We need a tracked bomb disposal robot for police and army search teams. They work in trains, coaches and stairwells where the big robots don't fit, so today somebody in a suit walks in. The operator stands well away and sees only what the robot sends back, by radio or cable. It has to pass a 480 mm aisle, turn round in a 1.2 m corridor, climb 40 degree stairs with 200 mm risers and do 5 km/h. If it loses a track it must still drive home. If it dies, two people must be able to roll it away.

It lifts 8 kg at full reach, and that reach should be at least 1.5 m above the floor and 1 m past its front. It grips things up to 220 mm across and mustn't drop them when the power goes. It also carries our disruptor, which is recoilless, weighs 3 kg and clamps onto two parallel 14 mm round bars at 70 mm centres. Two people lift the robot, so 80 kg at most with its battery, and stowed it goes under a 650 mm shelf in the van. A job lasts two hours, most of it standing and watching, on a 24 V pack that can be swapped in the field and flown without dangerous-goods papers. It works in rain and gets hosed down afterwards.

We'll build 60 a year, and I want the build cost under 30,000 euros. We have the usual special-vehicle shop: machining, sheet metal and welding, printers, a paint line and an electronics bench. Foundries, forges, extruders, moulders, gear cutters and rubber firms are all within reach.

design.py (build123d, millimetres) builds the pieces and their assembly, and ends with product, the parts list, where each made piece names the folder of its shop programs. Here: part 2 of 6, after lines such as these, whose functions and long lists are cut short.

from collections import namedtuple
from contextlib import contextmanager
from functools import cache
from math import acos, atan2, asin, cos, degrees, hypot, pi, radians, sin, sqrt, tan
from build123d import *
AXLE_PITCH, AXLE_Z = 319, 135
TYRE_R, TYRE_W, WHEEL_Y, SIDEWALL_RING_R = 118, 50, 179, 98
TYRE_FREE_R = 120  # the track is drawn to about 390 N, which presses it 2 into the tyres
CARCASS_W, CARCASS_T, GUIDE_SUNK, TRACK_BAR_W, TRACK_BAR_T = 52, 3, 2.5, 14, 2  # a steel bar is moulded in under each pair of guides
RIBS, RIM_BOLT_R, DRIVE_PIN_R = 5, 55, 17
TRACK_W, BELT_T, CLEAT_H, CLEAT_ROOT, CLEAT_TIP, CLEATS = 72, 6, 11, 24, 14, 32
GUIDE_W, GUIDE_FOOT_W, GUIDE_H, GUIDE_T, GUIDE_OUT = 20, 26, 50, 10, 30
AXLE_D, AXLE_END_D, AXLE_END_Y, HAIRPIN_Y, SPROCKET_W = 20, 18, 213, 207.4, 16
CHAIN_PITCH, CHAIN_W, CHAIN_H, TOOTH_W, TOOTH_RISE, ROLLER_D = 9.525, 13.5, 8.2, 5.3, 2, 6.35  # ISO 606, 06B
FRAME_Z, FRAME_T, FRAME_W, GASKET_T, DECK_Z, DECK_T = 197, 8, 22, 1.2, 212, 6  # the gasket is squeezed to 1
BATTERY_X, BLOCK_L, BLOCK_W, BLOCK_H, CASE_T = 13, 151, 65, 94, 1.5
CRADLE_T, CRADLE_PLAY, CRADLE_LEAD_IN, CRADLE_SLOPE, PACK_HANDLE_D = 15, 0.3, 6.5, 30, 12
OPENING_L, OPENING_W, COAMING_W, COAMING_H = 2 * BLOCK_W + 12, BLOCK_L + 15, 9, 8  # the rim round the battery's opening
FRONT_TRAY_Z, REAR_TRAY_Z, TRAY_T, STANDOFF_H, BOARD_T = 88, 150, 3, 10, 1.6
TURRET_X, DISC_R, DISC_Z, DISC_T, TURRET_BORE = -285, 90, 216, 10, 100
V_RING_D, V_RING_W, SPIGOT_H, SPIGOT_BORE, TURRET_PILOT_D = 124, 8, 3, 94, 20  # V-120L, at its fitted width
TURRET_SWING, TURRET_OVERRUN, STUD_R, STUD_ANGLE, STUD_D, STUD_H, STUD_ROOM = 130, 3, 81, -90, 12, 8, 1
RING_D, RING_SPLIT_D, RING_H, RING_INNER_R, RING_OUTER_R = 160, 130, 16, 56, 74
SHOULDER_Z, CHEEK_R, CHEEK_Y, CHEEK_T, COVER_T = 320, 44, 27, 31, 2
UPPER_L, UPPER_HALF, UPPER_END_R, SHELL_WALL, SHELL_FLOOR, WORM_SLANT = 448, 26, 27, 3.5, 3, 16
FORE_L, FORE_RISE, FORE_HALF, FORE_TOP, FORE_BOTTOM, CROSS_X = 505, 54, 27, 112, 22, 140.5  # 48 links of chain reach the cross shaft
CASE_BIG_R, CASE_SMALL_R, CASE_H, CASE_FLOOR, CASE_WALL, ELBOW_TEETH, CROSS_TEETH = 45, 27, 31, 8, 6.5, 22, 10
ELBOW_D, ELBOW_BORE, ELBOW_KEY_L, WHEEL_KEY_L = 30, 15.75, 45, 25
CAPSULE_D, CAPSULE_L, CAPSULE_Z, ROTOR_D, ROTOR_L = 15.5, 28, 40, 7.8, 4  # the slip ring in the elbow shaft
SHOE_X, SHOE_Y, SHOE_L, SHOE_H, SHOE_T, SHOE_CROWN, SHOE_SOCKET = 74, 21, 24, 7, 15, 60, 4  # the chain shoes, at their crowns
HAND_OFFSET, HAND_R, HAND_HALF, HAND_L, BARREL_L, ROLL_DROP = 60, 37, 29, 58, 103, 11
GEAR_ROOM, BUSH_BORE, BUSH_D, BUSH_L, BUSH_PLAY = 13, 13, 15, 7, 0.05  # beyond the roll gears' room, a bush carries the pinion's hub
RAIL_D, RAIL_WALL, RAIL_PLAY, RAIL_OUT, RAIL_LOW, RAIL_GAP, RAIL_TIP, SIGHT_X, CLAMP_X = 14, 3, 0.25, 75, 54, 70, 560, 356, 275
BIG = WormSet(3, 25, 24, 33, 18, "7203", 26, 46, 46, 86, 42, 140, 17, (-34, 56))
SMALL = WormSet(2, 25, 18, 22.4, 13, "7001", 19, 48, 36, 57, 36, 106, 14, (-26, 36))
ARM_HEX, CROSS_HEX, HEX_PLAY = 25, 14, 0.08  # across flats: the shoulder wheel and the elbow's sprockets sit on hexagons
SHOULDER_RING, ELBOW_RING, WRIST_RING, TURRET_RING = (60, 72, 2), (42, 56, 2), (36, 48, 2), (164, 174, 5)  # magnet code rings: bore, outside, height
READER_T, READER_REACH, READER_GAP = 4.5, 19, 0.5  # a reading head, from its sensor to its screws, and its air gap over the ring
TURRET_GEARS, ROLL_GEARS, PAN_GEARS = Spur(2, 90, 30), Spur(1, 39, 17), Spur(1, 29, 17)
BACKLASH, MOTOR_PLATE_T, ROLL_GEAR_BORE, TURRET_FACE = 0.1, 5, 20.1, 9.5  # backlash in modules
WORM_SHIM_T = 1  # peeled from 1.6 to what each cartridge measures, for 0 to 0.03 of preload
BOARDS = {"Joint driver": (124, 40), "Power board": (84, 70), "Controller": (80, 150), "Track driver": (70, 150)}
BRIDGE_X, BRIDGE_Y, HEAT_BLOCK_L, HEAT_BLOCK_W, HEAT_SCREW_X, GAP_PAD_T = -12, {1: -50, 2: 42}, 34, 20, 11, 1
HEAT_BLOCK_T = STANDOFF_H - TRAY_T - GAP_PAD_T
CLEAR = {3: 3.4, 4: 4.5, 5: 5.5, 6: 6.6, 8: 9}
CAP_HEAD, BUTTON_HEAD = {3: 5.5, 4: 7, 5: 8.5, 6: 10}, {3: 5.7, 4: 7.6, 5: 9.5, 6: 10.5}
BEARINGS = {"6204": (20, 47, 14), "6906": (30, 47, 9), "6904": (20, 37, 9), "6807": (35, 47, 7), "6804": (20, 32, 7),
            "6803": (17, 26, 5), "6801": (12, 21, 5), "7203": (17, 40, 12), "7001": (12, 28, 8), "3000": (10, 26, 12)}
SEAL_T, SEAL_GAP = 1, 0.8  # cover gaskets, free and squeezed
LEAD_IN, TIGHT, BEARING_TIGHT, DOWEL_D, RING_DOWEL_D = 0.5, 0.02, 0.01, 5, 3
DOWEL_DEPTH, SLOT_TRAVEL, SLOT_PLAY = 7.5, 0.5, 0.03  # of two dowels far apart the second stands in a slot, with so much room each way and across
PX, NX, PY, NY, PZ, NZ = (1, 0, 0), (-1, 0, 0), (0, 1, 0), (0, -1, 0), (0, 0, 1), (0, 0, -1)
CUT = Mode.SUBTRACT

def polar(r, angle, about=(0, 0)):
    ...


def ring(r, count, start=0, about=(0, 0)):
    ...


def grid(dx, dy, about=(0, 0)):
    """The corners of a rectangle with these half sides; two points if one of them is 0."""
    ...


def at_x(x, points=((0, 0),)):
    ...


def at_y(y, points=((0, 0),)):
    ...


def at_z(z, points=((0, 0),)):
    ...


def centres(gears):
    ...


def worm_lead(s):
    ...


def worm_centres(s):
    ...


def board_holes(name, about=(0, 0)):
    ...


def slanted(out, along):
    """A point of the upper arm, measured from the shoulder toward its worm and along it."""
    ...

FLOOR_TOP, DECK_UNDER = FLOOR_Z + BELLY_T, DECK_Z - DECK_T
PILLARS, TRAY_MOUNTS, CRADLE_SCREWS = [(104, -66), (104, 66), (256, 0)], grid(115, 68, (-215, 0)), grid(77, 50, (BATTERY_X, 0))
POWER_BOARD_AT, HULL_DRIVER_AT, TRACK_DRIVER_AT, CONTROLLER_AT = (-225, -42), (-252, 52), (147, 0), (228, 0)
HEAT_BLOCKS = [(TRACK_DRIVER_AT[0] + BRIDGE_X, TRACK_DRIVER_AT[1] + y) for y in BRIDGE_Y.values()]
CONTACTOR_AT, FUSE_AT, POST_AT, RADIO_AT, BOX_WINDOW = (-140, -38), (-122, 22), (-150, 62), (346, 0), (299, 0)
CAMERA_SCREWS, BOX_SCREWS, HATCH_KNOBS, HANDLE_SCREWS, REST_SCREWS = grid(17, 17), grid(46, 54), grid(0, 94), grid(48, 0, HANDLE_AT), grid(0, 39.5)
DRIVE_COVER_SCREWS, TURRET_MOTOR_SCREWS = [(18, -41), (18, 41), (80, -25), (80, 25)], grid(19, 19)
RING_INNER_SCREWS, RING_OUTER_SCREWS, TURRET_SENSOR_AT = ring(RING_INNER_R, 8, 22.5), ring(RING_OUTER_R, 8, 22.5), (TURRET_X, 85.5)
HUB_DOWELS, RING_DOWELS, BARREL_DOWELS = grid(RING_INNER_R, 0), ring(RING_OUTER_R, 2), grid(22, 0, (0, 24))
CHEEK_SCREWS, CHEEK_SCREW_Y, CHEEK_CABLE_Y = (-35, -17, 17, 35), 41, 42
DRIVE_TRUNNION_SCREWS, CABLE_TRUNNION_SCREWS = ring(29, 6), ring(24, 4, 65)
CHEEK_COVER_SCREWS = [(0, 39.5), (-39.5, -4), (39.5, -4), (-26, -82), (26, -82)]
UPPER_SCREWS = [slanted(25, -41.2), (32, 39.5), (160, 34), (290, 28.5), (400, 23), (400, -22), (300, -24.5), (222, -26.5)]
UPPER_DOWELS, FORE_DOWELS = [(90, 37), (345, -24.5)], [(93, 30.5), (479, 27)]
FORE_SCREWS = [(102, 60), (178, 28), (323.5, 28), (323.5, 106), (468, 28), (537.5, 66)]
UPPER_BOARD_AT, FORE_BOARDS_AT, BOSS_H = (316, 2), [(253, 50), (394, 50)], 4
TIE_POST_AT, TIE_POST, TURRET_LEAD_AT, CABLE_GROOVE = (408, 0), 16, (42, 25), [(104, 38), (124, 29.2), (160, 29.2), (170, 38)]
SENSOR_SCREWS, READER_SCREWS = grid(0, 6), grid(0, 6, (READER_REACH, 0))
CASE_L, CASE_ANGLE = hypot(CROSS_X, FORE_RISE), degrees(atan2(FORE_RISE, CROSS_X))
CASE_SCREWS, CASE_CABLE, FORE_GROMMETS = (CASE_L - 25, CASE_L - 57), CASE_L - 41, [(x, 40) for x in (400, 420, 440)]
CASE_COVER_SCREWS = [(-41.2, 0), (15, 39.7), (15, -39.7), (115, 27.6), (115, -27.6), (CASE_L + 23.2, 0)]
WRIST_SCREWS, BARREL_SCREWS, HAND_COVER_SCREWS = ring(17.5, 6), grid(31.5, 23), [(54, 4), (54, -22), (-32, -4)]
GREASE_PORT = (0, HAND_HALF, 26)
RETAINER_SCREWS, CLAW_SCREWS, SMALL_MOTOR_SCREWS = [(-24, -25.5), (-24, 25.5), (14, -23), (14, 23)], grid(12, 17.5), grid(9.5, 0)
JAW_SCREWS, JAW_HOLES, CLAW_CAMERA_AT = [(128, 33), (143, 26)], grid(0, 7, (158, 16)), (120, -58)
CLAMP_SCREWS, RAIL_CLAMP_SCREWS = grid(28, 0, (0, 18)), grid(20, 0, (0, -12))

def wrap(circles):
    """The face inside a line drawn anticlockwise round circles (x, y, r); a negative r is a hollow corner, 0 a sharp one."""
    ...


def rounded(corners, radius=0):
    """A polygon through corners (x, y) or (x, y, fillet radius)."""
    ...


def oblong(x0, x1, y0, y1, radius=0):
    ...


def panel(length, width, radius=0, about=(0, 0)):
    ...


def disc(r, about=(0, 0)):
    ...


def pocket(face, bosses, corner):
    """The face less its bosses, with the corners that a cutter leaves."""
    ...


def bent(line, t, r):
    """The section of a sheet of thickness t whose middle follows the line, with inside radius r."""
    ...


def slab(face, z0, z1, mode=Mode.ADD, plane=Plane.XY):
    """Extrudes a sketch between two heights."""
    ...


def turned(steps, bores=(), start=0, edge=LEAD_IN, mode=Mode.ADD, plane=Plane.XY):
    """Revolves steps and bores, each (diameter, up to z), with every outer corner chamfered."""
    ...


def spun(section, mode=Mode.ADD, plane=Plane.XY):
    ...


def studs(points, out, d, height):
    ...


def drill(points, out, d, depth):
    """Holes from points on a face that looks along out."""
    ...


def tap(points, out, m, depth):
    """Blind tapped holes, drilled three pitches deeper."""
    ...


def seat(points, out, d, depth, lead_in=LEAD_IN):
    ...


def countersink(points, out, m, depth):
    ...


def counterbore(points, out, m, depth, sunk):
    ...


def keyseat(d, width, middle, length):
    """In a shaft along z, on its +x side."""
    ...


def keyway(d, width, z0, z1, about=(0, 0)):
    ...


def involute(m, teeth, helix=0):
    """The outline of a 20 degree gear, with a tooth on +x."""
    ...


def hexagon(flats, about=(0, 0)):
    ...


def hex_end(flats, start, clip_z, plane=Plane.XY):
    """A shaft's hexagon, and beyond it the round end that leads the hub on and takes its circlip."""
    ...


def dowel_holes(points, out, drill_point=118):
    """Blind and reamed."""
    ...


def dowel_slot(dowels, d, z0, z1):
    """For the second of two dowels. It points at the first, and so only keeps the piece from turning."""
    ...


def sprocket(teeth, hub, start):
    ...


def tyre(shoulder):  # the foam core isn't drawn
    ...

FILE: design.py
def make_lugged_tyre():
    with BuildPart() as p:
        tyre(3)
        with Locations((0, 0, -TYRE_W / 2), (0, 0, TYRE_W / 2)), PolarLocations(TYRE_FREE_R, 14):
            Box(14, 20, 34, mode=CUT)
    return p.part


def make_coupler():
    with BuildPart() as p:
        turned([(43, 7), (28, 16)], [(AXLE_END_D, 16)])
        keyway(AXLE_END_D, 6, 0, 16)
        drill(at_z(0, grid(0, DRIVE_PIN_R)), NZ, 5, 7)
    return p.part


def cleat_place(k):
    """On the inside of the belt, with y pointing in toward the wheels."""
    half_way = 2 * AXLE_PITCH + pi * TYRE_R
    lap, run = divmod(2 * half_way * k / CLEATS + AXLE_PITCH, half_way)
    straight = min(run, 2 * AXLE_PITCH)
    return Rot(0, 0, 180 * lap) * Pos(straight - AXLE_PITCH, 0) * Rot(0, 0, degrees((run - straight) / TYRE_R)) * Pos(0, -TYRE_R)


GUIDE_PLACES = [cleat_place(k) * Rot(0, turn, 0) * Pos(0, 0, GUIDE_OUT) for k in range(0, CLEATS, 2) for turn in (180, 0)]
GUIDE_FACE = CARCASS_W / 2 - GUIDE_OUT  # toward the tyre, from its screw
GUIDE_SCREW_SEAT = GUIDE_SUNK + TRACK_BAR_T
TRACK_BAR_PLACES = [cleat_place(k) * Rot(90, 0, 0) * Pos(0, 0, GUIDE_SUNK) for k in range(0, CLEATS, 2)]


def make_track_bar():  # bedded in the carcass's back, it ties two guides together across the tyre
    with BuildPart() as p:
        slab(panel(TRACK_BAR_W, TRACK_W), 0, TRACK_BAR_T)
        drill(at_z(0, grid(0, GUIDE_OUT)), NZ, CLEAR[4], TRACK_BAR_T)
    return p.part


def make_track_carcass():
    with BuildPart() as p:
        with BuildSketch():
            SlotCenterToCenter(2 * AXLE_PITCH, 2 * (TYRE_R + CARCASS_T))
            SlotCenterToCenter(2 * AXLE_PITCH, 2 * TYRE_R, mode=CUT)
        extrude(amount=CARCASS_W / 2, both=True)
    return p.part


def track_belt():
    """Tread, carcass and bars as they leave the mould, with a socket that keeps each guide square."""
    cleat = rounded([(-CLEAT_ROOT / 2, 1 - BELT_T, 0), (-CLEAT_TIP / 2, -BELT_T - CLEAT_H), (CLEAT_TIP / 2, -BELT_T - CLEAT_H), (CLEAT_ROOT / 2, 1 - BELT_T, 0)])
    with BuildPart() as p:
        with BuildSketch():
            SlotCenterToCenter(2 * AXLE_PITCH, 2 * (TYRE_R + BELT_T))
            add([cleat_place(k) * cleat for k in range(CLEATS)])
            SlotCenterToCenter(2 * AXLE_PITCH, 2 * TYRE_R, mode=CUT)
        extrude(amount=TRACK_W / 2, both=True)
        with Locations(*[at * Pos(0, -GUIDE_SUNK, GUIDE_FACE) for at in GUIDE_PLACES]):
            Box(GUIDE_FOOT_W, 2 * GUIDE_SUNK, GUIDE_T, align=(Align.CENTER, Align.MIN, Align.MIN), mode=CUT)
    return p.part


def track_insert():
    """The carcass with its bars bonded on, as it goes into the mould."""
    carcass = make_track_carcass()
    with BuildPart() as p:
        add(carcass)
        with Locations(*TRACK_BAR_PLACES):
            Box(TRACK_BAR_W, TRACK_W, TRACK_BAR_T, align=(Align.CENTER, Align.CENTER, Align.MIN))
    return p.part


def make_track():
    belt, insert = track_belt(), track_insert()
    with BuildPart() as p:
        add(belt)
        add(insert, mode=CUT)
        with Locations(*[at * Rot(90, 0, 0) * Pos(0, 0, GUIDE_SCREW_SEAT) for at in GUIDE_PLACES]):
            Cylinder(CAP_HEAD[4] / 2 + 0.5, BELT_T + CLEAT_H, align=(Align.CENTER, Align.CENTER, Align.MIN), mode=CUT)
    return p.part


def make_track_guide():
    half = [(GUIDE_FOOT_W / 2, -GUIDE_SUNK, 0.5), (GUIDE_FOOT_W / 2, 3, 3), (GUIDE_W / 2, 11, 15), (GUIDE_W / 2, GUIDE_H, 7)]
    with BuildPart() as p:
        slab(rounded(half + [(-x, y, r) for x, y, r in half[::-1]]), GUIDE_FACE, GUIDE_FACE + GUIDE_T)
        slab(wrap([(0, 22, 3.75), (0, GUIDE_H - 10, 3.75)]), -GUIDE_T, GUIDE_T, CUT)
        tap(at_y(-GUIDE_SUNK), NY, 4, 16.5)
    return p.part


# Battery, trays and electrical parts

FUSE_PITCH, POLE_H, HOOD_L, HOOD_H, HOOD_WALL = 30, 4, 38, 18, 3  # ISO 8820-5 type SF30 fuse
POLES, HOOD_SCREWS = grid((BLOCK_W - FUSE_PITCH) / 2, 0, (0, 60)), grid(BLOCK_W / 2, 0, (0, HOOD_H / 2))


def make_battery_block():
    with BuildPart() as p:
        slab(panel(BLOCK_W, BLOCK_L, 3), 0, BLOCK_H)
        studs(at_z(BLOCK_H, POLES), PZ, 12, POLE_H)
        studs(at_z(BLOCK_H + POLE_H, POLES), PZ, 5, 9)
    return p.part


CASE_HALF, CASE_TOP = BLOCK_L / 2 + 2 * CASE_T, DECK_Z + COAMING_H - FLOOR_TOP
PACK_HANDLE_Z = CASE_TOP - PACK_HANDLE_D / 2 - 1
CASE_LINE = [(side * (CASE_HALF - CASE_T / 2), z) for side, z in ((-1, CASE_TOP), (-1, CASE_T / 2), (1, CASE_T / 2), (1, CASE_TOP))]


def make_battery_case():
    with BuildPart() as p:
        slab(bent(CASE_LINE, CASE_T, CASE_T), -BLOCK_W, BLOCK_W, plane=Plane.YZ)
        drill([(0, CASE_HALF, PACK_HANDLE_Z)], PY, CLEAR[4], 2 * CASE_HALF)
        drill([(x, CASE_HALF, CASE_T + BLOCK_H + z) for x, z in HOOD_SCREWS], PY, CLEAR[4], CASE_T)
    return p.part


def make_pack_fuse():  # it is the link between the two blocks
    with BuildPart() as p:
        slab(panel(FUSE_PITCH + 11, 12, 3), 0, 0.8)
        slab(panel(16, 12, 1), -3, 5)
        drill(at_z(0, grid(FUSE_PITCH / 2, 0)), NZ, 5.3, 0.8)
    return p.part


def make_pole_nut():
    with BuildPart() as p:
        slab(hexagon(8), 0, 4.7)
        drill(at_z(0), NZ, 5, 4.7)
    return p.part


def make_pole_hood():  # covers the four poles and the fuse; the two leads leave under its front wall
    back = CASE_HALF - CASE_T
    with BuildPart() as p:
        slab(oblong(-BLOCK_W, BLOCK_W, back - HOOD_L, back, 3), 0, HOOD_H)
        slab(oblong(HOOD_WALL - BLOCK_W, BLOCK_W - HOOD_WALL, back - HOOD_L + HOOD_WALL, back - 9, 4.2), 0, HOOD_H - HOOD_WALL, CUT)
        for c in grid(BLOCK_W - FUSE_PITCH / 2, 0, (0, back - HOOD_L)):
            slab(panel(10, 4 * HOOD_WALL, 0, c), 0, 12, CUT)
        drill(at_y(back, HOOD_SCREWS), PY, 4, 9)
    return p.part


def make_battery_handle():
    half = CASE_HALF - CASE_T
    with BuildPart() as p:
        turned([(PACK_HANDLE_D, half)], start=-half)
        tap(at_z(-half), NZ, 4, 10)
        tap(at_z(half), PZ, 4, 10)
    return p.part


CRADLE_POCKET = (2 * (BLOCK_W + CRADLE_PLAY), 2 * (CASE_HALF + CRADLE_PLAY))


def make_battery_cradle():  # its funnel is wider than the deck's opening lets the pack wander
    (length, width), middle = CRADLE_POCKET, (BATTERY_X, 0)
    with BuildPart() as p:
        slab(panel(2 * BLOCK_W + 36, 2 * CASE_HALF + 22, 8, middle), 0, CRADLE_T)
        slab(panel(length, width, 0, middle), 0, CRADLE_T, CUT)
        loft([Pos(0, 0, CRADLE_T - (CRADLE_LEAD_IN - out) / tan(radians(CRADLE_SLOPE))) * panel(length + 2 * out, width + 2 * out, out + 1, middle) for out in (-0.5, CRADLE_LEAD_IN)], mode=CUT)
        drill(at_z(0, CRADLE_SCREWS), NZ, 5, CRADLE_T)
    return p.part


def make_front_tray():
    with BuildPart() as p:
        slab(oblong(-340, -88, -78, 78, 8), 0, TRAY_T)
        drill(at_z(0, TRAY_MOUNTS), NZ, CLEAR[4], TRAY_T)
        drill(at_z(0, board_holes("Power board", POWER_BOARD_AT) + board_holes("Joint driver", HULL_DRIVER_AT)), NZ, 4.2, TRAY_T)
        drill(at_z(0, grid(15, 0, CONTACTOR_AT) + grid(15, 0, FUSE_AT) + [POST_AT]), NZ, CLEAR[4], TRAY_T)
    return p.part


def make_rear_tray():
    with BuildPart() as p:
        slab(oblong(96, 271, -78, 78, 6), 0, TRAY_T)
        drill(at_z(0, PILLARS), NZ, CLEAR[5], TRAY_T)
        drill(at_z(0, board_holes("Controller", CONTROLLER_AT) + board_holes("Track driver", TRACK_DRIVER_AT)), NZ, 4.2, TRAY_T)
        drill(at_z(0, [c for block in HEAT_BLOCKS for c in grid(HEAT_SCREW_X, 0, block)]), NZ, CLEAR[3], TRAY_T)
    return p.part


def make_heat_block():  # bedded on heat paste
    with BuildPart() as p:
        slab(panel(HEAT_BLOCK_L, HEAT_BLOCK_W, 2), 0, HEAT_BLOCK_T)
        drill(at_z(0, grid(HEAT_SCREW_X, 0)), NZ, 3, HEAT_BLOCK_T)
    return p.part


def make_gap_pad():  # at its fitted thickness
    with BuildPart() as p:
        slab(panel(HEAT_BLOCK_L, HEAT_BLOCK_W), 0, GAP_PAD_T)
    return p.part


def make_tray_pillar():
    with BuildPart() as p:
        turned([(12, REAR_TRAY_Z - FLOOR_TOP)])
        tap(at_z(0), NZ, 5, 11)
        tap(at_z(REAR_TRAY_Z - FLOOR_TOP), PZ, 5, 11)
    return p.part


def make_tray_mount():
    with BuildPart() as p:
        turned([(15, 10)], [(4, 10)], edge=0)
    return p.part


POWER_PADS, TRACK_PADS_AT, PAD_HOLE = [(32, 15), (32, -7), (22, 27)], (-26, 0), 4.4  # the heavy supply wires are soldered in


def bare_board(name, pads=()):
    with BuildPart() as p:
        slab(panel(*BOARDS[name]), 0, BOARD_T)
        drill(at_z(0, board_holes(name)), NZ, 3.2, BOARD_T)
        if pads:
            drill(at_z(0, pads), NZ, PAD_HOLE, BOARD_T)
    return p.part


def make_joint_driver():
    return bare_board("Joint driver")


def make_power_board():
    return bare_board("Power board", POWER_PADS)


def make_controller():
    return bare_board("Controller")


def make_track_driver():
    return bare_board("Track driver", grid(0, 7, TRACK_PADS_AT))


def terminals(points, out):
    """M5 studs with their nuts, which leave room for ring terminals."""
    studs(points, out, 5, 9)
    studs([Vector(p) + Vector(out) * 3 for p in points], out, 9, 4)


def make_contactor():
    with BuildPart() as p:
        slab(panel(44, 40, 4), 0, 32)
        terminals(at_z(32, grid(0, 11)), PZ)
        tap(at_z(0, grid(15, 0)), NZ, 4, 7)
    return p.part


def make_main_fuse():
    with BuildPart() as p:
        slab(panel(52, 22, 4), 0, 16)
        slab(panel(14, 12), 16, 21)
        terminals(at_z(16, grid(15, 0)), PZ)
        tap(at_z(0, grid(15, 0)), NZ, 4, 7)
    return p.part


def make_minus_post():
    with BuildPart() as p:
        slab(hexagon(18), 0, 16)
        terminals(at_z(16), PZ)
        tap(at_z(0), NZ, 4, 7)
    return p.part


def make_main_switch():
    with BuildPart() as p:
        slab(wrap([(-24, 0, 7), (0, 0, 21), (24, 0, 7), (0, 0, 21)]), 0, 4)
        turned([(34, 1), (28, 10)], start=-24)
        slab(panel(30, 7, 3), 10, 22)
        terminals(at_z(-24, grid(10, 0)), NZ)
        drill(at_z(4, grid(24, 0)), PZ, CLEAR[4], 4)
    return p.part


def make_stop_button():
    with BuildPart() as p:
        turned([(20, -12), (22, 0), (28, 3), (16, 7), (29, 14)], start=-22, edge=1)
    return p.part


def make_stop_button_nut():
    with BuildPart() as p:
        turned([(28, 5)], [(22, 5)], edge=0)
    return p.part


def make_speaker():
    with BuildPart() as p:
        turned([(22, -6), (35.5, 0), (44, 3)], start=-14)
        drill(at_z(3, [(0, 0)] + ring(7, 6) + ring(14, 12)), PZ, 3.5, 2)
    return p.part


def make_tether_socket():
    with BuildPart() as p:
        turned([(16, 0), (17, 14)], start=-10)
        slab(hexagon(20), 0, 4)
    return p.part


def make_charging_socket():  # the charger or the spare pack moves the arm off the hatch when the pack is flat
    with BuildPart() as p:
        turned([(16, 0), (18, 12)], start=-12)
        slab(hexagon(20), 0, 4)
    return p.part


def make_tool_output_module():
    with BuildPart() as p:
        slab(panel(33, 23, 4), -22, 0)
        slab(panel(44, 40, 4), 0, 3)
        studs(at_z(3, grid(13, 7)), PZ, 9, 9)
        studs(at_z(3), PZ, 12, 4)
        drill(at_z(3, grid(0, 16)), PZ, CLEAR[3], 3)
    return p.part


def make_vent():
    with BuildPart() as p:
        turned([(12, 0), (15, 6)], start=-6)
        slab(hexagon(16), 0, 3)
    return p.part


def make_radio():
    with BuildPart() as p:
        slab(panel(48, 76, 3), -18, 0)
        studs([(-8, 38, -10)], PY, 6.3, 5)
        tap(at_z(0, grid(0, 30, (-12, 0))), PZ, 3, 6)
    return p.part


def make_drive_camera():
    with BuildPart() as p:
        slab(panel(44, 44, 6), -42, 0)
        turned([(34, 10)], [(0, 7), (30, 10)])
        studs(at_z(7), PZ, 13, 2)
        studs(at_z(7, ring(11, 8)), PZ, 4, 1.5)
        tap(at_z(0, CAMERA_SCREWS), PZ, 4, 8)
        tap(at_x(22, grid(0, 8, (0, -26))), PX, 4, 8)
    return p.part


# Turret

def make_slewing_ring_outer():  # the dowel beside the pinion places it
    with BuildPart() as p:
        turned([(RING_D, RING_H)], [(RING_SPLIT_D + 0.1, RING_H)])
        counterbore(at_z(0, RING_OUTER_SCREWS), NZ, 5, RING_H, 6)
        drill(at_z(RING_H, RING_DOWELS[:1]), PZ, RING_DOWEL_D, 7)
        dowel_slot(RING_DOWELS, RING_DOWEL_D, RING_H - 7, RING_H)
    return p.part


def make_slewing_ring_inner():
    with BuildPart() as p:
        turned([(RING_SPLIT_D, RING_H - 1)], [(TURRET_BORE, RING_H - 1)], start=-1)
        drill(at_z(-1, RING_INNER_SCREWS), NZ, CLEAR[5], RING_H)
    return p.part


TURRET_HUB_H = DISC_Z - DECK_UNDER + 1


def make_turret_hub():
    with BuildPart() as p:
        turned([(TURRET_BORE - 0.05, 0), (V_RING_D, TURRET_HUB_H)], [(SPIGOT_BORE, 3), (TURRET_BORE, TURRET_HUB_H)], start=-SPIGOT_H)
        drill(at_z(TURRET_HUB_H, HUB_DOWELS), PZ, DOWEL_D, TURRET_HUB_H)
        drill(at_z(0, RING_INNER_SCREWS), NZ, CLEAR[5], TURRET_HUB_H)
    return p.part


def make_turret_seal():  # stretched onto the hub from a free bore of 108
    with BuildPart() as p:
        spun(rounded([(V_RING_D / 2 + r, z) for r, z in ((0, V_RING_W), (0, 2), (2, 2), (5.5, 0), (6.5, 0), (6.5, 0.6), (3, 2.6), (5, 2.6), (5, V_RING_W))]))
    return p.part


def make_turret_gear():
    with BuildPart() as p:
        slab(involute(TURRET_GEARS.m, TURRET_GEARS.wheel), 0, TURRET_FACE)
        turned([(TURRET_RING[0], 10), (TURRET_BORE - 0.05, 10 + SPIGOT_H)], start=TURRET_FACE)
        seat(at_z(0), NZ, SPIGOT_BORE, 10 + SPIGOT_H, 1)
        drill(at_z(0, RING_INNER_SCREWS), NZ, CLEAR[5], 10)
        drill(at_z(0, ring(68, 8)), NZ, 24, 10)
    return p.part


def hub_gear(m, teeth, face, hub_d, length, bore, screw):
    """A gear with a hole for a set screw or pin in its hub, on +x."""
    slab(involute(m, teeth), 0, face)
    studs(at_z(face), PZ, hub_d, length - face)
    seat(at_z(length), PZ, bore, length, 0.3)
    drill([(hub_d / 2, 0, (face + length) / 2)], PX, screw, hub_d / 2)


def make_turret_pinion():
    with BuildPart() as p:
        hub_gear(TURRET_GEARS.m, TURRET_GEARS.pinion, 12, 28, 24, 12, 6)
        keyway(12, 4, 0, 24)
    return p.part


def make_turret_gearmotor():
    with BuildPart() as p:
        slab(panel(50, 50, 6), -38, 0)
        turned([(35, 80)], start=24, edge=2, plane=Plane((0, 0, -19), z_dir=PX))
        turned([(TURRET_PILOT_D - 0.04, 3)], start=-1)
        drill(at_z(3), PZ, 12.1, 13)
        tap(at_z(0, TURRET_MOTOR_SCREWS), PZ, 5, 10)
    return p.part


def make_turret_motor_shaft():
    with BuildPart() as p:
        turned([(12, 34)], start=-9.9, edge=0.3)
        slab(oblong(4, 7.5, -2, 2), 12, 32)  # DIN 6885 key
    return p.part


def make_roll_motor_shaft():
    with BuildPart() as p:
        turned([(7.98, 27)], start=-9.9, edge=0.3)
        drill([(4, 0, 23)], PX, 3, 8)
    return p.part


def make_roll_pin():  # as squeezed into its hole
    with BuildPart() as p:
        turned([(3 + 2 * TIGHT, 0)], [(1.8, 0)], start=-12, edge=0.2)
    return p.part


def make_flat_shaft(d, length):
    with BuildPart() as p:
        turned([(d, length)], start=-9.9, edge=0.3)
        slab(oblong(d * 5 / 12, d, -d, d), 1, length, CUT)
    return p.part


def make_magnet_ring(bore, outside, height):
    with BuildPart() as p:
        turned([(outside, height)], [(bore + 0.1, height)], edge=0)
    return p.part


def track_r(code_ring):
    return (code_ring[0] + code_ring[1]) / 4


def reader_screws(code_ring, way=1, about=(0, 0)):
    return [(about[0] + way * (track_r(code_ring) + x), about[1] + y) for x, y in READER_SCREWS]


def reader_pad(code_ring):
    return wrap([(*c, 5) for c in reader_screws(code_ring)])


def make_arm_sensor():  # it reads through its top face, over its origin
    with BuildPart() as p:
        slab(oblong(-4.5, READER_REACH + 5, -10, 10, 1), 0, READER_T)
        drill(at_z(0, READER_SCREWS), NZ, CLEAR[3], READER_T)
    return p.part


def make_angle_sensor():
    with BuildPart() as p:
        slab(panel(10, 20, 1), 0, 12)
        tap(at_z(0, SENSOR_SCREWS), NZ, 3, 7)
    return p.part


def make_turret_stud():
    with BuildPart() as p:
        studs(at_z(0), PZ, STUD_D, STUD_H)
        drill(at_z(0), NZ, 6, STUD_H)
    return p.part


def make_turret_disc():
    stud_way = Edge.make_three_point_arc(*(polar(STUD_R, STUD_ANGLE + way * (TURRET_SWING + TURRET_OVERRUN)) for way in (-1, 0, 1)))
    with BuildPart() as p:
        slab(disc(DISC_R), 0, DISC_T)
        slab(disc(V_RING_D / 2 + 9) - disc(V_RING_D / 2), 0, DECK_Z + V_RING_W - DISC_Z, CUT)
        with BuildSketch():
            SlotArc(stud_way, STUD_D + STUD_ROOM)
        extrude(amount=DECK_Z + STUD_H + STUD_ROOM - DISC_Z, mode=CUT)
        drill(at_z(0, RING_INNER_SCREWS), NZ, 5, DISC_T)
        dowel_holes(at_z(0, HUB_DOWELS), NZ, 140)
        countersink([(x, side * CHEEK_SCREW_Y, 0) for x in CHEEK_SCREWS for side in (-1, 1)], NZ, 6, DISC_T)
        seat([(0, -CHEEK_CABLE_Y, 0)], NZ, 15, DISC_T, 1.5)
    return p.part


CHEEK_H = SHOULDER_Z - DISC_Z - DISC_T


def arch(r, drop, corner=0):
    return wrap([(corner - r, corner - drop, corner), (r - corner, corner - drop, corner), (0, 0, r)])


def turret_cheek(trunnion_screws):
    with BuildPart() as p:
        slab(arch(CHEEK_R, CHEEK_H), 0, CHEEK_T)
        slab(pocket(arch(CHEEK_R - 4, 76, 6), [disc(4, c) for c in CHEEK_COVER_SCREWS[:3]], 5.5), 17, CHEEK_T, CUT)
        slab(oblong(4 - CHEEK_R, CHEEK_R - 4, -76, -40, 6), 5, 17, CUT)
        drill(at_z(0), NZ, 72, 7)
        seat(at_z(7), NZ, BEARINGS["6906"][1], 9)
        drill(at_z(0), NZ, 42, 17)
        if trunnion_screws:
            drill(at_z(17, trunnion_screws), PZ, CLEAR[6], 10)
        tap(at_z(CHEEK_T, CHEEK_COVER_SCREWS), PZ, 3, 7)
        tap([(x, -CHEEK_H, CHEEK_SCREW_Y - CHEEK_Y) for x in CHEEK_SCREWS], NY, 6, 12)
        drill([(0, -CHEEK_H, CHEEK_CABLE_Y - CHEEK_Y)], NY, 15, CHEEK_H - 76)
    return p.part

def make_cheek():
    return turret_cheek(DRIVE_TRUNNION_SCREWS)


def make_cable_cheek():  # its sealed bearing is the only opening toward the arm
    return turret_cheek(())


def flat_cover(outline, screws, t):
    with BuildPart() as p:
        slab(outline, 0, t)
        drill(at_z(0, screws), NZ, CLEAR[3], t)
    return p.part


def cheek_cover(t):
    return flat_cover(arch(CHEEK_R, CHEEK_H - 1, 2), CHEEK_COVER_SCREWS, t)


def make_cheek_cover():
    return cheek_cover(COVER_T)


def make_cheek_gasket():
    return cheek_cover(SEAL_T)


def make_drive_trunnion():
    with BuildPart() as p:
        turned([(46.95, -34), (69, -27), (35, -24), (30, -15.2)], start=-37)
        hex_end(ARM_HEX, -15.2, SHOULDER_CLIP_Z)
        seat(at_z(SHOULDER_CLIP_Z + 3), PZ, 12, 60)
        drill(at_z(-27, DRIVE_TRUNNION_SCREWS), PZ, 6, 7)
    return p.part


def make_cable_trunnion():
    with BuildPart() as p:
        turned([(27.95, UPPER_HALF), (59, 32), (35, 34), (30, 43)], [(22, 43)], start=UPPER_HALF - SHELL_FLOOR)
        drill(at_z(32, CABLE_TRUNNION_SCREWS), PZ, 5, 6)
    return p.part


# Worm drives. A cartridge lies along z, its motor toward +z and its wheel toward +x.

def worm_key(s):
    """Middle and length of the key in the worm's tail; the motor's key mirrors it about the sleeve's middle."""
    start, end = s.span + BEARINGS[s.bearing][2], s.plate
    return start + (end - start) / 4, (end - start) // 2 - 6


def worm_blank(s, stock=0):
    bore, _, w = BEARINGS[s.bearing]
    journal, neck, tail = bore + BEARING_TIGHT + stock, s.worm_d - 2.5 * s.m - 1, (s.span + w + s.plate) / 2 - 0.5
    turned([(journal, -s.span), (neck, -s.thread), (s.worm_d + 2 * s.m, s.thread), (neck, s.span), (journal, s.span + w), (11.98, tail)], start=-s.span - w)


def worm(s):
    lead, r, slope = worm_lead(s), s.worm_d / 2, tan(radians(20))
    half = [(r - 1.25 * s.m, lead / 4 + 0.05 - 1.25 * s.m * slope), (r + 1.1 * s.m, lead / 4 + 0.05 + 1.1 * s.m * slope)]
    section = Plane.XZ * rounded(half + [(x, -z) for x, z in half[::-1]])
    groove = Solid.sweep(section, Edge.make_helix(lead, lead, r), is_frenet=True)
    with BuildPart() as p:
        worm_blank(s)
        for turn in range(-3, 3):
            add(Pos(0, 0, (turn + 0.25) * lead) * Rot(0, 0, 90) * groove, mode=CUT)
        keyseat(12, 4, *worm_key(s))
    return p.part


def make_shoulder_worm():
    return worm(BIG)


def make_forearm_worm():
    return worm(SMALL)


def throated_section(s, z):
    """A worm wheel's teeth at z from its middle: toward the faces they rise and thicken round the worm."""
    a, worm_r, pressure, step = worm_centres(s), s.worm_d / 2, radians(20), 360 / s.teeth
    pitch_r = a - worm_r
    root, tip = a - sqrt((worm_r + 1.25 * s.m) ** 2 - z ** 2), pitch_r + s.m * (1 + 0.4 * (2 * z / s.face) ** 2)
    swell, lean = 0.8 * tan(pressure) * (hypot(worm_r, z) - worm_r) - BACKLASH * s.m / 2, degrees(atan2(z, worm_r)) / s.teeth
    def half(r):
        roll = acos(min(pitch_r * cos(pressure) / r, 1))
        return degrees(pi / 2 / s.teeth + swell / pitch_r + tan(pressure) - pressure - tan(roll) + roll)
    radii, edges = [root + (tip - root) * k / 4 for k in range(5)], []
    for k in range(s.teeth):
        up, down = ([polar(r, lean + k * step + way * half(r)) for r in radii[::-way]] for way in (-1, 1))
        edges += [Edge.make_spline([Vector(p) for p in up]), Edge.make_line(up[-1], down[0]),
                  Edge.make_spline([Vector(p) for p in down]), Edge.make_line(down[-1], polar(root, lean + (k + 1) * step - half(root)))]
    return Pos(0, 0, z) * Face(Wire(edges))


def throated_teeth(s):
    loft([throated_section(s, z) for z in (-s.face / 2, 0, s.face / 2)])


SHOULDER_CLIP_Z = BIG.face / 2 - 2


def make_shoulder_wheel():
    with BuildPart() as p:
        throated_teeth(BIG)
        turned([(35, -14), (SHOULDER_RING[0], 0)], start=-15, edge=0)
        drill(at_z(BIG.face / 2), PZ, 56, BIG.face / 2 - SHOULDER_CLIP_Z)
        slab(hexagon(ARM_HEX), -15, SHOULDER_CLIP_Z, CUT)
    return p.part


def make_forearm_wheel():
    with BuildPart() as p:
        throated_teeth(SMALL)
        turned([(25, -15), (31, 0), (WRIST_RING[0], SMALL.face / 2 + WRIST_RING[2]), (31, 15), (25, 16)], start=-16, edge=0)
        seat(at_z(-16), NZ, 20, 32)
        keyway(20, 6, -16, 16)
    return p.part


def sleeve(s):
    start = s.span + BEARINGS[s.bearing][2]
    with BuildPart() as p:
        turned([(17, start + 1), (21, s.plate - 0.2)], [(12, s.plate - 0.2)], start=start)
        keyway(12, 4, start, s.plate)
    return p.part


def make_shoulder_sleeve():
    return sleeve(BIG)


def make_forearm_sleeve():
    return sleeve(SMALL)


def thrust_tube(s):
    _, d, w = BEARINGS[s.bearing]
    with BuildPart() as p:
        turned([(d - 0.2, s.plate)], [(d - 5, s.plate)], start=s.span + w + WORM_SHIM_T)
    return p.part


def make_worm_shim(s):
    d = BEARINGS[s.bearing][1]
    with BuildPart() as p:
        turned([(d - 0.2, WORM_SHIM_T)], [(d - 5, WORM_SHIM_T)], edge=0)
    return p.part


def make_shoulder_thrust_tube():
    return thrust_tube(BIG)


def make_forearm_thrust_tube():
    return thrust_tube(SMALL)


def plate_screws(s):
    return grid(s.height / 2 - 4, s.width / 2 - 4.5)


def carrier_screws(s):
    return [(x, z) for x in (4 - s.height / 2, s.height / 2 - 4) for z in s.screws]


def carrier(s):
    _, d, w = BEARINGS[s.bearing]
    wheel, end = (worm_centres(s), 0), -s.span - w
    with BuildPart() as p:
        slab(rounded([(-s.height / 2, end - 4, 5), (s.height / 2, end - 4, 3), (s.height / 2, s.plate), (-s.height / 2, s.plate)]), -s.width / 2, s.width / 2, plane=Plane.XZ)
        seat(at_z(s.plate), PZ, d, s.plate - end)
        drill(at_z(end), PZ, d - 7, 4)
        slab(disc(wheel[0] - s.worm_d / 2 + s.m + 2.5, wheel), -s.width, s.width, CUT, Plane.XZ)
        for side in (-1, 1):
            tap(at_y(side * s.width / 2, carrier_screws(s)), (0, side, 0), 4, 8.5)
        tap(at_z(s.plate, plate_screws(s)), PZ, 4, 8.5)
    return p.part


def make_shoulder_carrier():
    return carrier(BIG)


def make_forearm_carrier():
    return carrier(SMALL)


def motor_plate(s):
    with BuildPart() as p:
        slab(panel(s.height, s.width - 1, 2), 0, MOTOR_PLATE_T)
        drill(at_z(0), NZ, 18.2, MOTOR_PLATE_T)
        drill(at_z(0, plate_screws(s)), NZ, CLEAR[4], MOTOR_PLATE_T)
        countersink(at_z(0, ring(s.face_r, 4, 45)), NZ, 3, MOTOR_PLATE_T)
    return p.part


def make_shoulder_motor_plate():
    return motor_plate(BIG)


def make_forearm_motor_plate():
    return motor_plate(SMALL)


def make_planetary(s):
    with BuildPart() as p:
        turned([(18, 0), (s.motor_d, 0.42 * s.motor_l), (s.motor_d - 2, s.motor_l - 22), (s.motor_d - 5, s.motor_l)], [(12.1, 10), (0, s.motor_l)], start=-3)
        tap(at_z(0, ring(s.face_r, 4, 45)), NZ, 3, 6)
    return p.part


def make_keyed_shaft(s):
    length = worm_key(s)[1] + 5.5 + MOTOR_PLATE_T
    with BuildPart() as p:
        turned([(12 + TIGHT, 0), (12, 9.9)], start=-length)
        slab(oblong(4, 7.5, -2, 2), 2 - length, -MOTOR_PLATE_T - 1)
    return p.part


# Upper arm: x runs from the shoulder to the elbow, +z is its left side.

def upper_outline(wall):
    bottom, end = worm_centres(BIG) + BIG.height / 2 + 4, -46.5
    circles = [(0, 0, -end), (*slanted(bottom - 8, end + 8), 8), (190, -93, -60), (UPPER_L, 0, UPPER_END_R), (225, -162.5, 200)]
    return wrap([(x, y, r - wall) for x, y, r in circles])


SHOULDER_READER_Z = -BIG.face / 2 - SHOULDER_RING[2] - READER_GAP - READER_T
UPPER_CARRIER_SCREWS = [slanted(worm_centres(BIG) - x, z) for x, z in carrier_screws(BIG)]


def shell_joint(side, half, screws, dowels, left):
    """Screws and dowels in the face where two shells meet. The dowels are pressed into the right shell."""
    inward = (0, 0, -side)
    if left:
        dowel_holes(at_z(0, dowels[:1]), inward)
        dowel_slot(dowels, DOWEL_D, 0, side * DOWEL_DEPTH)
        tap(at_z(0, screws), inward, 4, 10)
    else:
        dowel_holes(at_z(0, dowels), inward)
        counterbore(at_z(side * half, screws), (0, 0, side), 4, half, half - 22)


def wall_pads(points, toward):
    """Joins a board's bosses to the wall beside them."""
    return [panel(7.4, 16, 3.6, (x, y + 4.3 * toward)) for x, y in points]


def upper_shell(side, pads=()):
    floor, bosses = UPPER_HALF - SHELL_FLOOR, [disc(5.5, UPPER_SCREWS[0])] + [disc(6, c) for c in UPPER_SCREWS[1:] + UPPER_DOWELS] + [oblong(UPPER_L - 22, UPPER_L + 40, -40, 40)]
    slab(upper_outline(0), 0, side * UPPER_HALF)
    slab(pocket(upper_outline(SHELL_WALL), bosses, 4.2), 0, side * (floor - BOSS_H), CUT)
    slab(pocket(upper_outline(SHELL_WALL), [*bosses, *pads], 4.2), side * (floor - BOSS_H), side * floor, CUT)
    slab(oblong(UPPER_L - 30, UPPER_L, -7, 7, 4.2), 0, 3 + side * 10, CUT)
    seat([(UPPER_L, 0, side * UPPER_HALF)], (0, 0, side), ELBOW_D - side * TIGHT, UPPER_HALF)
    keyway(ELBOW_D, 8, 0, side * UPPER_HALF, (UPPER_L, 0))
    countersink(at_z(side * UPPER_HALF, UPPER_CARRIER_SCREWS), (0, 0, side), 4, SHELL_FLOOR)
    shell_joint(side, UPPER_HALF, UPPER_SCREWS, UPPER_DOWELS, side > 0)


def board_bosses(points, floor, out):
    studs(at_z(floor, points), out, 7, BOSS_H)
    drill(at_z(floor + out[2] * BOSS_H, points), out, 3, BOSS_H + SHELL_FLOOR)


def make_upper_arm_left():
    holes = board_holes("Joint driver", UPPER_BOARD_AT)
    with BuildPart() as p:
        upper_shell(1, wall_pads(holes[::2], -1) + wall_pads(holes[1::2], 1))
        seat(at_z(UPPER_HALF), PZ, 28, SHELL_FLOOR)
        drill(at_z(UPPER_HALF, CABLE_TRUNNION_SCREWS), PZ, CLEAR[5], SHELL_FLOOR)
        board_bosses(holes, UPPER_HALF - SHELL_FLOOR, NZ)
        studs([(*TIE_POST_AT, UPPER_HALF - SHELL_FLOOR)], NZ, 13, TIE_POST)
    return p.part


def make_upper_arm_right():
    with BuildPart() as p:
        upper_shell(-1)
        slab(disc(28), -UPPER_HALF, -15)
        seat(at_z(-15), PZ, BEARINGS["6906"][1], 9)
        drill(at_z(-15), PZ, 41, 11)
        slab(reader_pad(SHOULDER_RING), -UPPER_HALF, SHOULDER_READER_Z)
        drill(at_z(SHOULDER_READER_Z, reader_screws(SHOULDER_RING)), PZ, 3, UPPER_HALF)
    return p.part


ELBOW_CHAIN_Z = FORE_HALF + CASE_FLOOR + 7.5
ELBOW_CLIP_Z, ELBOW_HEX_Z, CROSS_HEX_Z = ELBOW_CHAIN_Z + 4, FORE_HALF + 1 + BEARINGS["6906"][2], FORE_HALF + CASE_FLOOR
ELBOW_READER_Z = ELBOW_CHAIN_Z - FORE_HALF + TOOTH_W / 2 + ELBOW_RING[2] + READER_GAP  # in the chain case
BOTH_ENDS = (Plane.XY, -Plane.XY)


def make_elbow_ring_case():
    with BuildPart() as p:
        turned([(CAPSULE_D, 0)], [(0, -8), (ROTOR_D + 0.1, 0)], start=-CAPSULE_L, edge=0.3)
    return p.part


def make_elbow_ring_rotor():
    with BuildPart() as p:
        turned([(ROTOR_D, ROTOR_L)], start=-7.9, edge=0.3)
    return p.part


FORK_UNDER, FORK_T, FORK_SLOT = ELBOW_CLIP_Z + 3.7 - FORE_HALF, 2.5, 6.5  # in the chain case


def make_rotor_fork():  # turns the slip ring's rotor with the chain case; the leads lie in its slot
    top, end = FORK_UNDER + FORK_T, track_r(ELBOW_RING) + READER_REACH + 5
    with BuildPart() as p:
        slab(oblong(-9, end, -11, 11, 2), FORK_UNDER, top)
        slab(oblong(end - 10, end, -11, 11, 2), ELBOW_READER_Z, top)
        slab(disc(7), CAPSULE_Z + 0.5 - FORE_HALF, top)
        drill(at_z(top), PZ, ROTOR_D + 0.2, top)
        slab(wrap([(0, 0, FORK_SLOT / 2), (12, 0, FORK_SLOT / 2)]), CAPSULE_Z + ROTOR_L - FORE_HALF, top, CUT)
        slab(oblong(0, end, -FORK_SLOT / 2, FORK_SLOT / 2), FORK_UNDER + 1.2, top, CUT)
        drill(at_z(top, reader_screws(ELBOW_RING)), PZ, CLEAR[3], top)
    return p.part


def make_elbow_shaft():  # the bus enters by a long window, and leaves through the slip ring in its bore
    end = ELBOW_CLIP_Z + 3
    with BuildPart() as p:
        turned([(ELBOW_D, ELBOW_HEX_Z - 0.2)], start=0.2 - ELBOW_HEX_Z)
        for plane in BOTH_ENDS:
            hex_end(ARM_HEX, ELBOW_HEX_Z - 0.2, ELBOW_CLIP_Z, plane)
            seat([plane.z_dir * end], plane.z_dir, ELBOW_BORE, end, 1.5)
        keyseat(ELBOW_D, 8, 0, ELBOW_KEY_L)
        slab(wrap([(0, 0, 6.5), (0, 7, 6.5)]), 0, -ELBOW_D, CUT, Plane.YZ)
    return p.part


def make_cross_shaft():
    with BuildPart() as p:
        turned([(20, CROSS_HEX_Z)], start=-CROSS_HEX_Z)
        for plane in BOTH_ENDS:
            hex_end(CROSS_HEX, CROSS_HEX_Z, ELBOW_CLIP_Z, plane)
        keyseat(20, 6, 0, WHEEL_KEY_L)
    return p.part


def make_elbow_sprocket():
    start, end = ELBOW_HEX_Z - ELBOW_CHAIN_Z, ELBOW_CLIP_Z - ELBOW_CHAIN_Z
    with BuildPart() as p:
        sprocket(ELBOW_TEETH, [(35, start + 0.5), (ELBOW_RING[0], end)], start)
        slab(hexagon(ARM_HEX), start, end, CUT)
    return p.part


def make_cross_sprocket():
    start, end = CROSS_HEX_Z - ELBOW_CHAIN_Z, ELBOW_CLIP_Z - ELBOW_CHAIN_Z
    with BuildPart() as p:
        sprocket(CROSS_TEETH, [(20.5, end)], start)
        slab(hexagon(CROSS_HEX), start, end, CUT)
    return p.part


def make_chain_shoe():  # one on each strand, set by a screw, takes up the slack and shares the load between the two chains
    with BuildPart() as p:
        slab(oblong(-SHOE_L / 2, SHOE_L / 2, -5, SHOE_H, 1), 0, SHOE_T)
        slab(disc(SHOE_CROWN, (0, SHOE_CROWN)), 0, SHOE_T, Mode.INTERSECT)
        drill([(0, SHOE_H, SHOE_T / 2)], PY, 6.1, SHOE_SOCKET)
    return p.part


def teardrop(wall=0):
    return wrap([(0, 0, CASE_BIG_R - wall), (CASE_L, 0, CASE_SMALL_R - wall)])


def make_chain_case():
    with BuildPart() as p:
        slab(teardrop(), 0, CASE_H)
        slab(teardrop(CASE_WALL), CASE_FLOOR, CASE_H, CUT)
        slab(disc(27.5), CASE_FLOOR, ELBOW_HEX_Z - FORE_HALF)
        seat(at_z(ELBOW_HEX_Z - FORE_HALF), PZ, *BEARINGS["6906"][1:])
        drill(at_z(0), NZ, 42, CASE_FLOOR)
        slab(reader_pad(ELBOW_RING), CASE_FLOOR, ELBOW_READER_Z)
        tap(at_z(ELBOW_READER_Z, reader_screws(ELBOW_RING)), PZ, 3, 7)
        for side in (-1, 1):
            drill([(SHOE_X, side * CASE_BIG_R, CASE_FLOOR + SHOE_T / 2)], (0, side, 0), 6, 20)
        studs([(CASE_L, 0, 0)], NZ, 30.95, 1.5)  # takes the chain's pull off the screws
        drill([(CASE_L, 0, -1.5)], NZ, 22, CASE_FLOOR + 1.5)
        seat([(CASE_CABLE, 0, CASE_FLOOR)], PZ, 13, CASE_FLOOR, 1)
        drill([(x, 0, 0) for x in CASE_SCREWS], NZ, CLEAR[6], CASE_FLOOR)
        tap(at_z(CASE_H, CASE_COVER_SCREWS), PZ, 3, 7)
    return p.part


def chain_cover(t):
    return flat_cover(teardrop(), CASE_COVER_SCREWS, t)


def make_chain_cover():
    return chain_cover(COVER_T)


def make_chain_gasket():
    return chain_cover(SEAL_T)


# Forearm: x runs from the elbow to the wrist, +z is its right side.

FORE_AXES = [(CROSS_X, FORE_RISE), (FORE_L, FORE_RISE)]
FORE_CARRIER_SCREWS = [(x + way * z, y + worm_centres(SMALL) - v) for (x, y), way in zip(FORE_AXES, (1, -1)) for v, z in carrier_screws(SMALL)]


def fore_shell(side, pads=(), shelves=()):
    rear, front, w, out = CROSS_X - 38, FORE_L + 38, SHELL_WALL, (0, 0, side)
    cable, ledge = polar(CASE_CABLE, CASE_ANGLE), FORE_RISE + 16.5
    bosses = [disc(6, c) for c in FORE_SCREWS[1:] + FORE_DOWELS]
    top = [(front - w, FORE_TOP - w), (rear + w, FORE_TOP - w)]
    slab(rounded([(rear + 6, FORE_BOTTOM, 40), (front, FORE_BOTTOM, 28), (front, FORE_TOP), (rear, FORE_TOP), (rear, 78), (rear - 28, 27)], 8), 0, side * FORE_HALF)
    room = rounded([(rear + 8, FORE_BOTTOM + w), (front - w, FORE_BOTTOM + w, 24.5), *top, (rear + w, 54), (cable[0] - 11, cable[1] - 2)])
    slab(pocket(room, bosses, 4.2), 0, side * 16, CUT)
    well = rounded([(CROSS_X + 24, FORE_BOTTOM + w), (FORE_L - 24, FORE_BOTTOM + w), (FORE_L - 24, ledge), (front - w, ledge), *top, (rear + w, ledge), (CROSS_X + 24, ledge)])
    floor, hubs = FORE_HALF - SHELL_FLOOR, bosses + [disc(22, c) for c in FORE_AXES] + list(shelves)
    slab(pocket(well, hubs, 4.2), side * 16, side * (floor - BOSS_H), CUT)
    slab(pocket(well, [*hubs, *pads], 4.2), side * (floor - BOSS_H), side * floor, CUT)
    seat(at_z(side * 16, FORE_AXES), (0, 0, -side), BEARINGS["6904"][1], 9)
    drill(at_z(side * FORE_HALF, FORE_AXES), out, 31, 2)
    drill(at_z(side * FORE_HALF, [cable]), out, 13, FORE_HALF)
    drill(at_z(side * FORE_HALF, [polar(CASE_SCREWS[0], CASE_ANGLE)]), out, 6, FORE_HALF - 16)
    tap(at_z(side * FORE_HALF, [polar(CASE_SCREWS[1], CASE_ANGLE)]), out, 6, 12)
    countersink(at_z(side * FORE_HALF, FORE_CARRIER_SCREWS), out, 4, SHELL_FLOOR)
    shell_joint(side, FORE_HALF, FORE_SCREWS, FORE_DOWELS, side < 0)
    for a, b in zip(CABLE_GROOVE, CABLE_GROOVE[1:]):  # leads the bus or the elbow sensor's wires past the worm wheel
        slab(wrap([(*a, 3.5), (*b, 3.5)]), side * 16, side * 23, CUT)


def make_forearm_left():
    holes = [c for at in FORE_BOARDS_AT for c in board_holes("Joint driver", at)]
    with BuildPart() as p:
        fore_shell(-1, wall_pads(holes[::2], -1))
        board_bosses(holes, SHELL_FLOOR - FORE_HALF, PZ)
    return p.part


def make_forearm_right():
    pads = [(CLAMP_X + x, RAIL_LOW + y) for x, y in CLAMP_SCREWS]
    with BuildPart() as p:
        fore_shell(1, shelves=[oblong(FORE_L - 46, FORE_L, FORE_BOTTOM, FORE_RISE + 11, 4)])
        tap(at_z(16, reader_screws(WRIST_RING, -1, FORE_AXES[1])), NZ, 3, 7)
        studs(at_z(FORE_HALF, pads), NZ, 14, 11)
        drill(at_z(FORE_HALF, pads), PZ, 6, 11)
        drill(at_z(FORE_HALF, FORE_GROMMETS), PZ, 10, SHELL_FLOOR)
    return p.part


def make_grommet(hole, bore, depth):
    with BuildPart() as p:
        turned([(hole, 0), (hole + 4, 2)], [(bore, 2)], start=-depth)
    return p.part


# Tool bracket

def make_tool_clamp():
    reach = RAIL_OUT - FORE_HALF
    with BuildPart() as p:
        slab(rounded([(-18, 0, 0), (28, 0, 0), (28, 10, 2), (10, 10, 8.5), (10, reach - 14, 8.5), (28, reach - 14, 2), (28, reach + 14), (-18, reach + 14)], 5), -40, 40, plane=Plane.YZ)
        seat([(40, 0, reach)], PX, RAIL_D + RAIL_PLAY, 80)
        counterbore(at_z(reach + 14, CLAMP_SCREWS), PZ, 6, reach + 14, reach + 4)
        drill(at_y(-18, grid(22, 0, (0, reach))), NY, 6, 18)
        drill(at_z(reach + 14), PZ, 4, 14)
    return p.part


def rail(length):
    with BuildPart() as p:
        turned([(RAIL_D, -2)], [(RAIL_D - 2 * RAIL_WALL, -2)], start=-length, edge=0)
        drill([(0, -RAIL_D / 2, SIGHT_X - RAIL_TIP)], NY, 4.2, RAIL_D / 2)  # for the screw that pins it in its rail clamp
    return p.part


def make_rail_cap():
    with BuildPart() as p:
        turned([(17, 0)], [(RAIL_D - 0.4, -2), (0, 0)], start=-12)
    return p.part


def make_lower_rail():
    blank = rail(RAIL_TIP - CLAMP_X + 75)
    with BuildPart() as p:
        add(blank)
        drill([(0, RAIL_D / 2, CLAMP_X - RAIL_TIP)], PY, 4.2, RAIL_D / 2)  # for the one in the tool clamp
    return p.part


def make_upper_rail():
    return rail(RAIL_TIP - SIGHT_X + 36)


def make_rail_clamp():
    with BuildPart() as p:
        slab(oblong(-17, 22, -12, 11, 3), -30, 30, plane=Plane.YZ)
        seat(at_x(30), PX, RAIL_D + RAIL_PLAY, 60)
        drill([(30, 15, 0)], PX, 8.1, 60)
        tap(at_z(11, RAIL_CLAMP_SCREWS), PZ, 4, 10)
        drill(at_y(-17), NY, 6, 17)
        drill(at_z(-12), NZ, 4, 12)
    return p.part


SIGHT_SCREWS = [(x, y) for x, y in RAIL_CLAMP_SCREWS] + [(x, RAIL_GAP - y) for x, y in RAIL_CLAMP_SCREWS]


def make_sight_plate():
    with BuildPart() as p:
        slab(oblong(-36, 36, -19, RAIL_GAP + 19, 4), 0, 3)
        drill(at_z(0, SIGHT_SCREWS), NZ, CLEAR[4], 3)
        drill(at_z(0, grid(0, 6, (0, RAIL_GAP / 2))), NZ, CLEAR[3], 3)
    return p.part


def make_arm_camera():
    with BuildPart() as p:
        slab(oblong(-12, 12, -24, 0, 3), -25, 25, plane=Plane.YZ)
        turned([(22, 34)], [(0, 31), (18, 34)], start=24, plane=Plane((0, 0, -12), z_dir=PX))
        tap(at_z(0, grid(0, 6)), PZ, 3, 7)
    return p.part


def make_pointing_laser():
    with BuildPart() as p:
        turned([(8, 0), (11, 6)], [(0, 4), (4, 6)], start=-62)
    return p.part


# Wrist and claw: x runs from the wrist to the finger tips.

def make_wrist_shaft():
    with BuildPart() as p:
        turned([(44.95, -29), (25, -25), (20, 31.5), (18.4, 33.5), (20, 41)], [(10, 41)], start=-35)
        keyseat(20, 6, 0, WHEEL_KEY_L)
        drill(at_z(-29, WRIST_SCREWS), PZ, 5, 6)
    return p.part


def make_wrist_spacer():
    with BuildPart() as p:
        turned([(24.8, 4)], [(20.2, 4)], edge=0.3)
    return p.part


def make_wrist_nut():
    with BuildPart() as p:
        turned([(32, 6)], [(20, 6)])
        with PolarLocations(16, 4):
            Box(4, 4, 14, mode=CUT)
    return p.part


def make_camera_bracket():
    with BuildPart() as p:
        slab(wrap([(0, 0, 16), (52, -32, 22), (*CLAW_CAMERA_AT, 12), (100, 40, -66)]), 0, 4)
        slab(wrap([(25, -12, 4), (60, -36, 8)]), 0, 4, CUT)
        slab(wrap([(80, -46, 7), (104, -55, 5)]), 0, 4, CUT)
        drill(at_z(0), NZ, 20.3, 4)
        drill(at_z(0, grid(0, 6, CLAW_CAMERA_AT)), NZ, CLEAR[3], 4)
    return p.part


ROLL_MOTOR_Y = centres(ROLL_GEARS) - ROLL_DROP


def hand_outline(wall=0, front=HAND_L, corner=0):
    r = HAND_R - wall
    return wrap([(0, 0, r), (front - corner, corner - r, corner), (front - corner, r - corner, corner)])


def make_wrist_housing():
    lid, wall = COVER_T - HAND_HALF, HAND_L - 8
    with BuildPart() as p:
        slab(hand_outline(), lid, HAND_HALF)
        slab(pocket(hand_outline(3, wall, 5.2), [disc(4.5, HAND_COVER_SCREWS[2])], 5.2), lid, HAND_HALF - 10, CUT)
        seat(at_z(HAND_HALF), PZ, 45, 4)
        drill(at_z(HAND_HALF), PZ, 16, 10)
        drill(at_z(HAND_HALF, WRIST_SCREWS), PZ, CLEAR[5], 10)
        tap(at_z(lid, HAND_COVER_SCREWS), NZ, 3, 7)
        drill(at_x(HAND_L, BARREL_SCREWS[::2]), PX, 4, 14)
        tap(at_x(HAND_L, BARREL_SCREWS[1::2]), PX, 4, 10)
        slab(wrap([(ROLL_MOTOR_Y, 0, 6.05), (ROLL_MOTOR_Y, -HAND_HALF, 6.05)]), wall, HAND_L, CUT, Plane.YZ)
        drill([(HAND_L, -ROLL_DROP, 0)], PX, 18, 8)
        dowel_holes(at_x(HAND_L, BARREL_DOWELS), PX, 140)
        drill([(HAND_L, ROLL_MOTOR_Y + y, z) for y, z in SMALL_MOTOR_SCREWS], PX, CLEAR[3], 8)
    return p.part


def wrist_cover(t):
    return flat_cover(hand_outline(front=HAND_L - 0.3, corner=1), HAND_COVER_SCREWS, t)


def make_wrist_cover():
    return wrist_cover(COVER_T)


def make_wrist_gasket():
    return wrist_cover(SEAL_T)


def make_roll_barrel():
    axis = [(-ROLL_DROP, 0)]
    with BuildPart() as p:
        slab(panel(2 * HAND_R, 2 * HAND_HALF, 6), 0, BARREL_L)
        slab(wrap([(-ROLL_DROP, 0, 22), (ROLL_MOTOR_Y, 0, 13.5)]), 0, GEAR_ROOM, CUT)
        seat([(ROLL_MOTOR_Y, 0, GEAR_ROOM)], NZ, BUSH_D, BUSH_L)
        seat(at_z(BARREL_L, axis), PZ, BEARINGS["6807"][1], 7)
        drill(at_z(BARREL_L, axis), PZ, 45, BARREL_L - 23)  # clears the lugs of the spindle's circlip
        seat(at_z(23, axis), PZ, BEARINGS["6804"][1], 8.5)  # the rear bearing floats
        drill(at_z(15, axis), PZ, 28, 2)
        slab(oblong(14, 34, -17, 17, 8.5), 25, BARREL_L, CUT)
        dowel_holes(at_z(0, BARREL_DOWELS), NZ, 140)
        counterbore(at_z(BARREL_L, BARREL_SCREWS), PZ, 4, BARREL_L, BARREL_L - 42)
        tap(at_z(BARREL_L, RETAINER_SCREWS), PZ, 3, 7)
        drill([GREASE_PORT], PY, 3, 14)
    return p.part


def make_bearing_retainer():
    with BuildPart() as p:
        slab(panel(2 * HAND_R, 2 * HAND_HALF, 6), 0, 2.5)
        drill([(-ROLL_DROP, 0, 0)], NZ, 42, 2.5)
        countersink(at_z(2.5, RETAINER_SCREWS), PZ, 3, 2.5)
        drill(at_z(0, BARREL_SCREWS), NZ, 7.4, 2.5)
    return p.part


def make_small_gearmotor(length, brake=0):
    with BuildPart() as p:
        turned([(28, 0)], start=-length, edge=2)
        if brake:
            studs(at_z(-length), NZ, 16, brake)
        studs(at_z(0), PZ, 12, 2)
        drill(at_z(2), PZ, 8.1, 12)
        tap(at_z(0, SMALL_MOTOR_SCREWS), PZ, 3, 6)
    return p.part


def make_grip_motor_shaft():
    with BuildPart() as p:
        turned([(8, 9)], start=-9.9, edge=0.3)
        for side in (-1, 1):
            slab(panel(4, 10, 0, (side * 3.98, 0)), 3.5, 9, CUT)
    return p.part


def make_roll_pinion():
    with BuildPart() as p:
        hub_gear(ROLL_GEARS.m, ROLL_GEARS.pinion, 9, BUSH_BORE - BUSH_PLAY, 16, 8, 3)
        chamfer(p.faces().sort_by(Axis.Z)[-1].outer_wire().edges(), LEAD_IN)
        drill([(-BUSH_BORE / 2, 0, 12.5)], NX, 3, BUSH_BORE / 2)
    return p.part


def make_pinion_bush():
    with BuildPart() as p:
        turned([(BUSH_D + 2 * TIGHT, BUSH_L)], [(BUSH_BORE, BUSH_L)], edge=0.3)
    return p.part
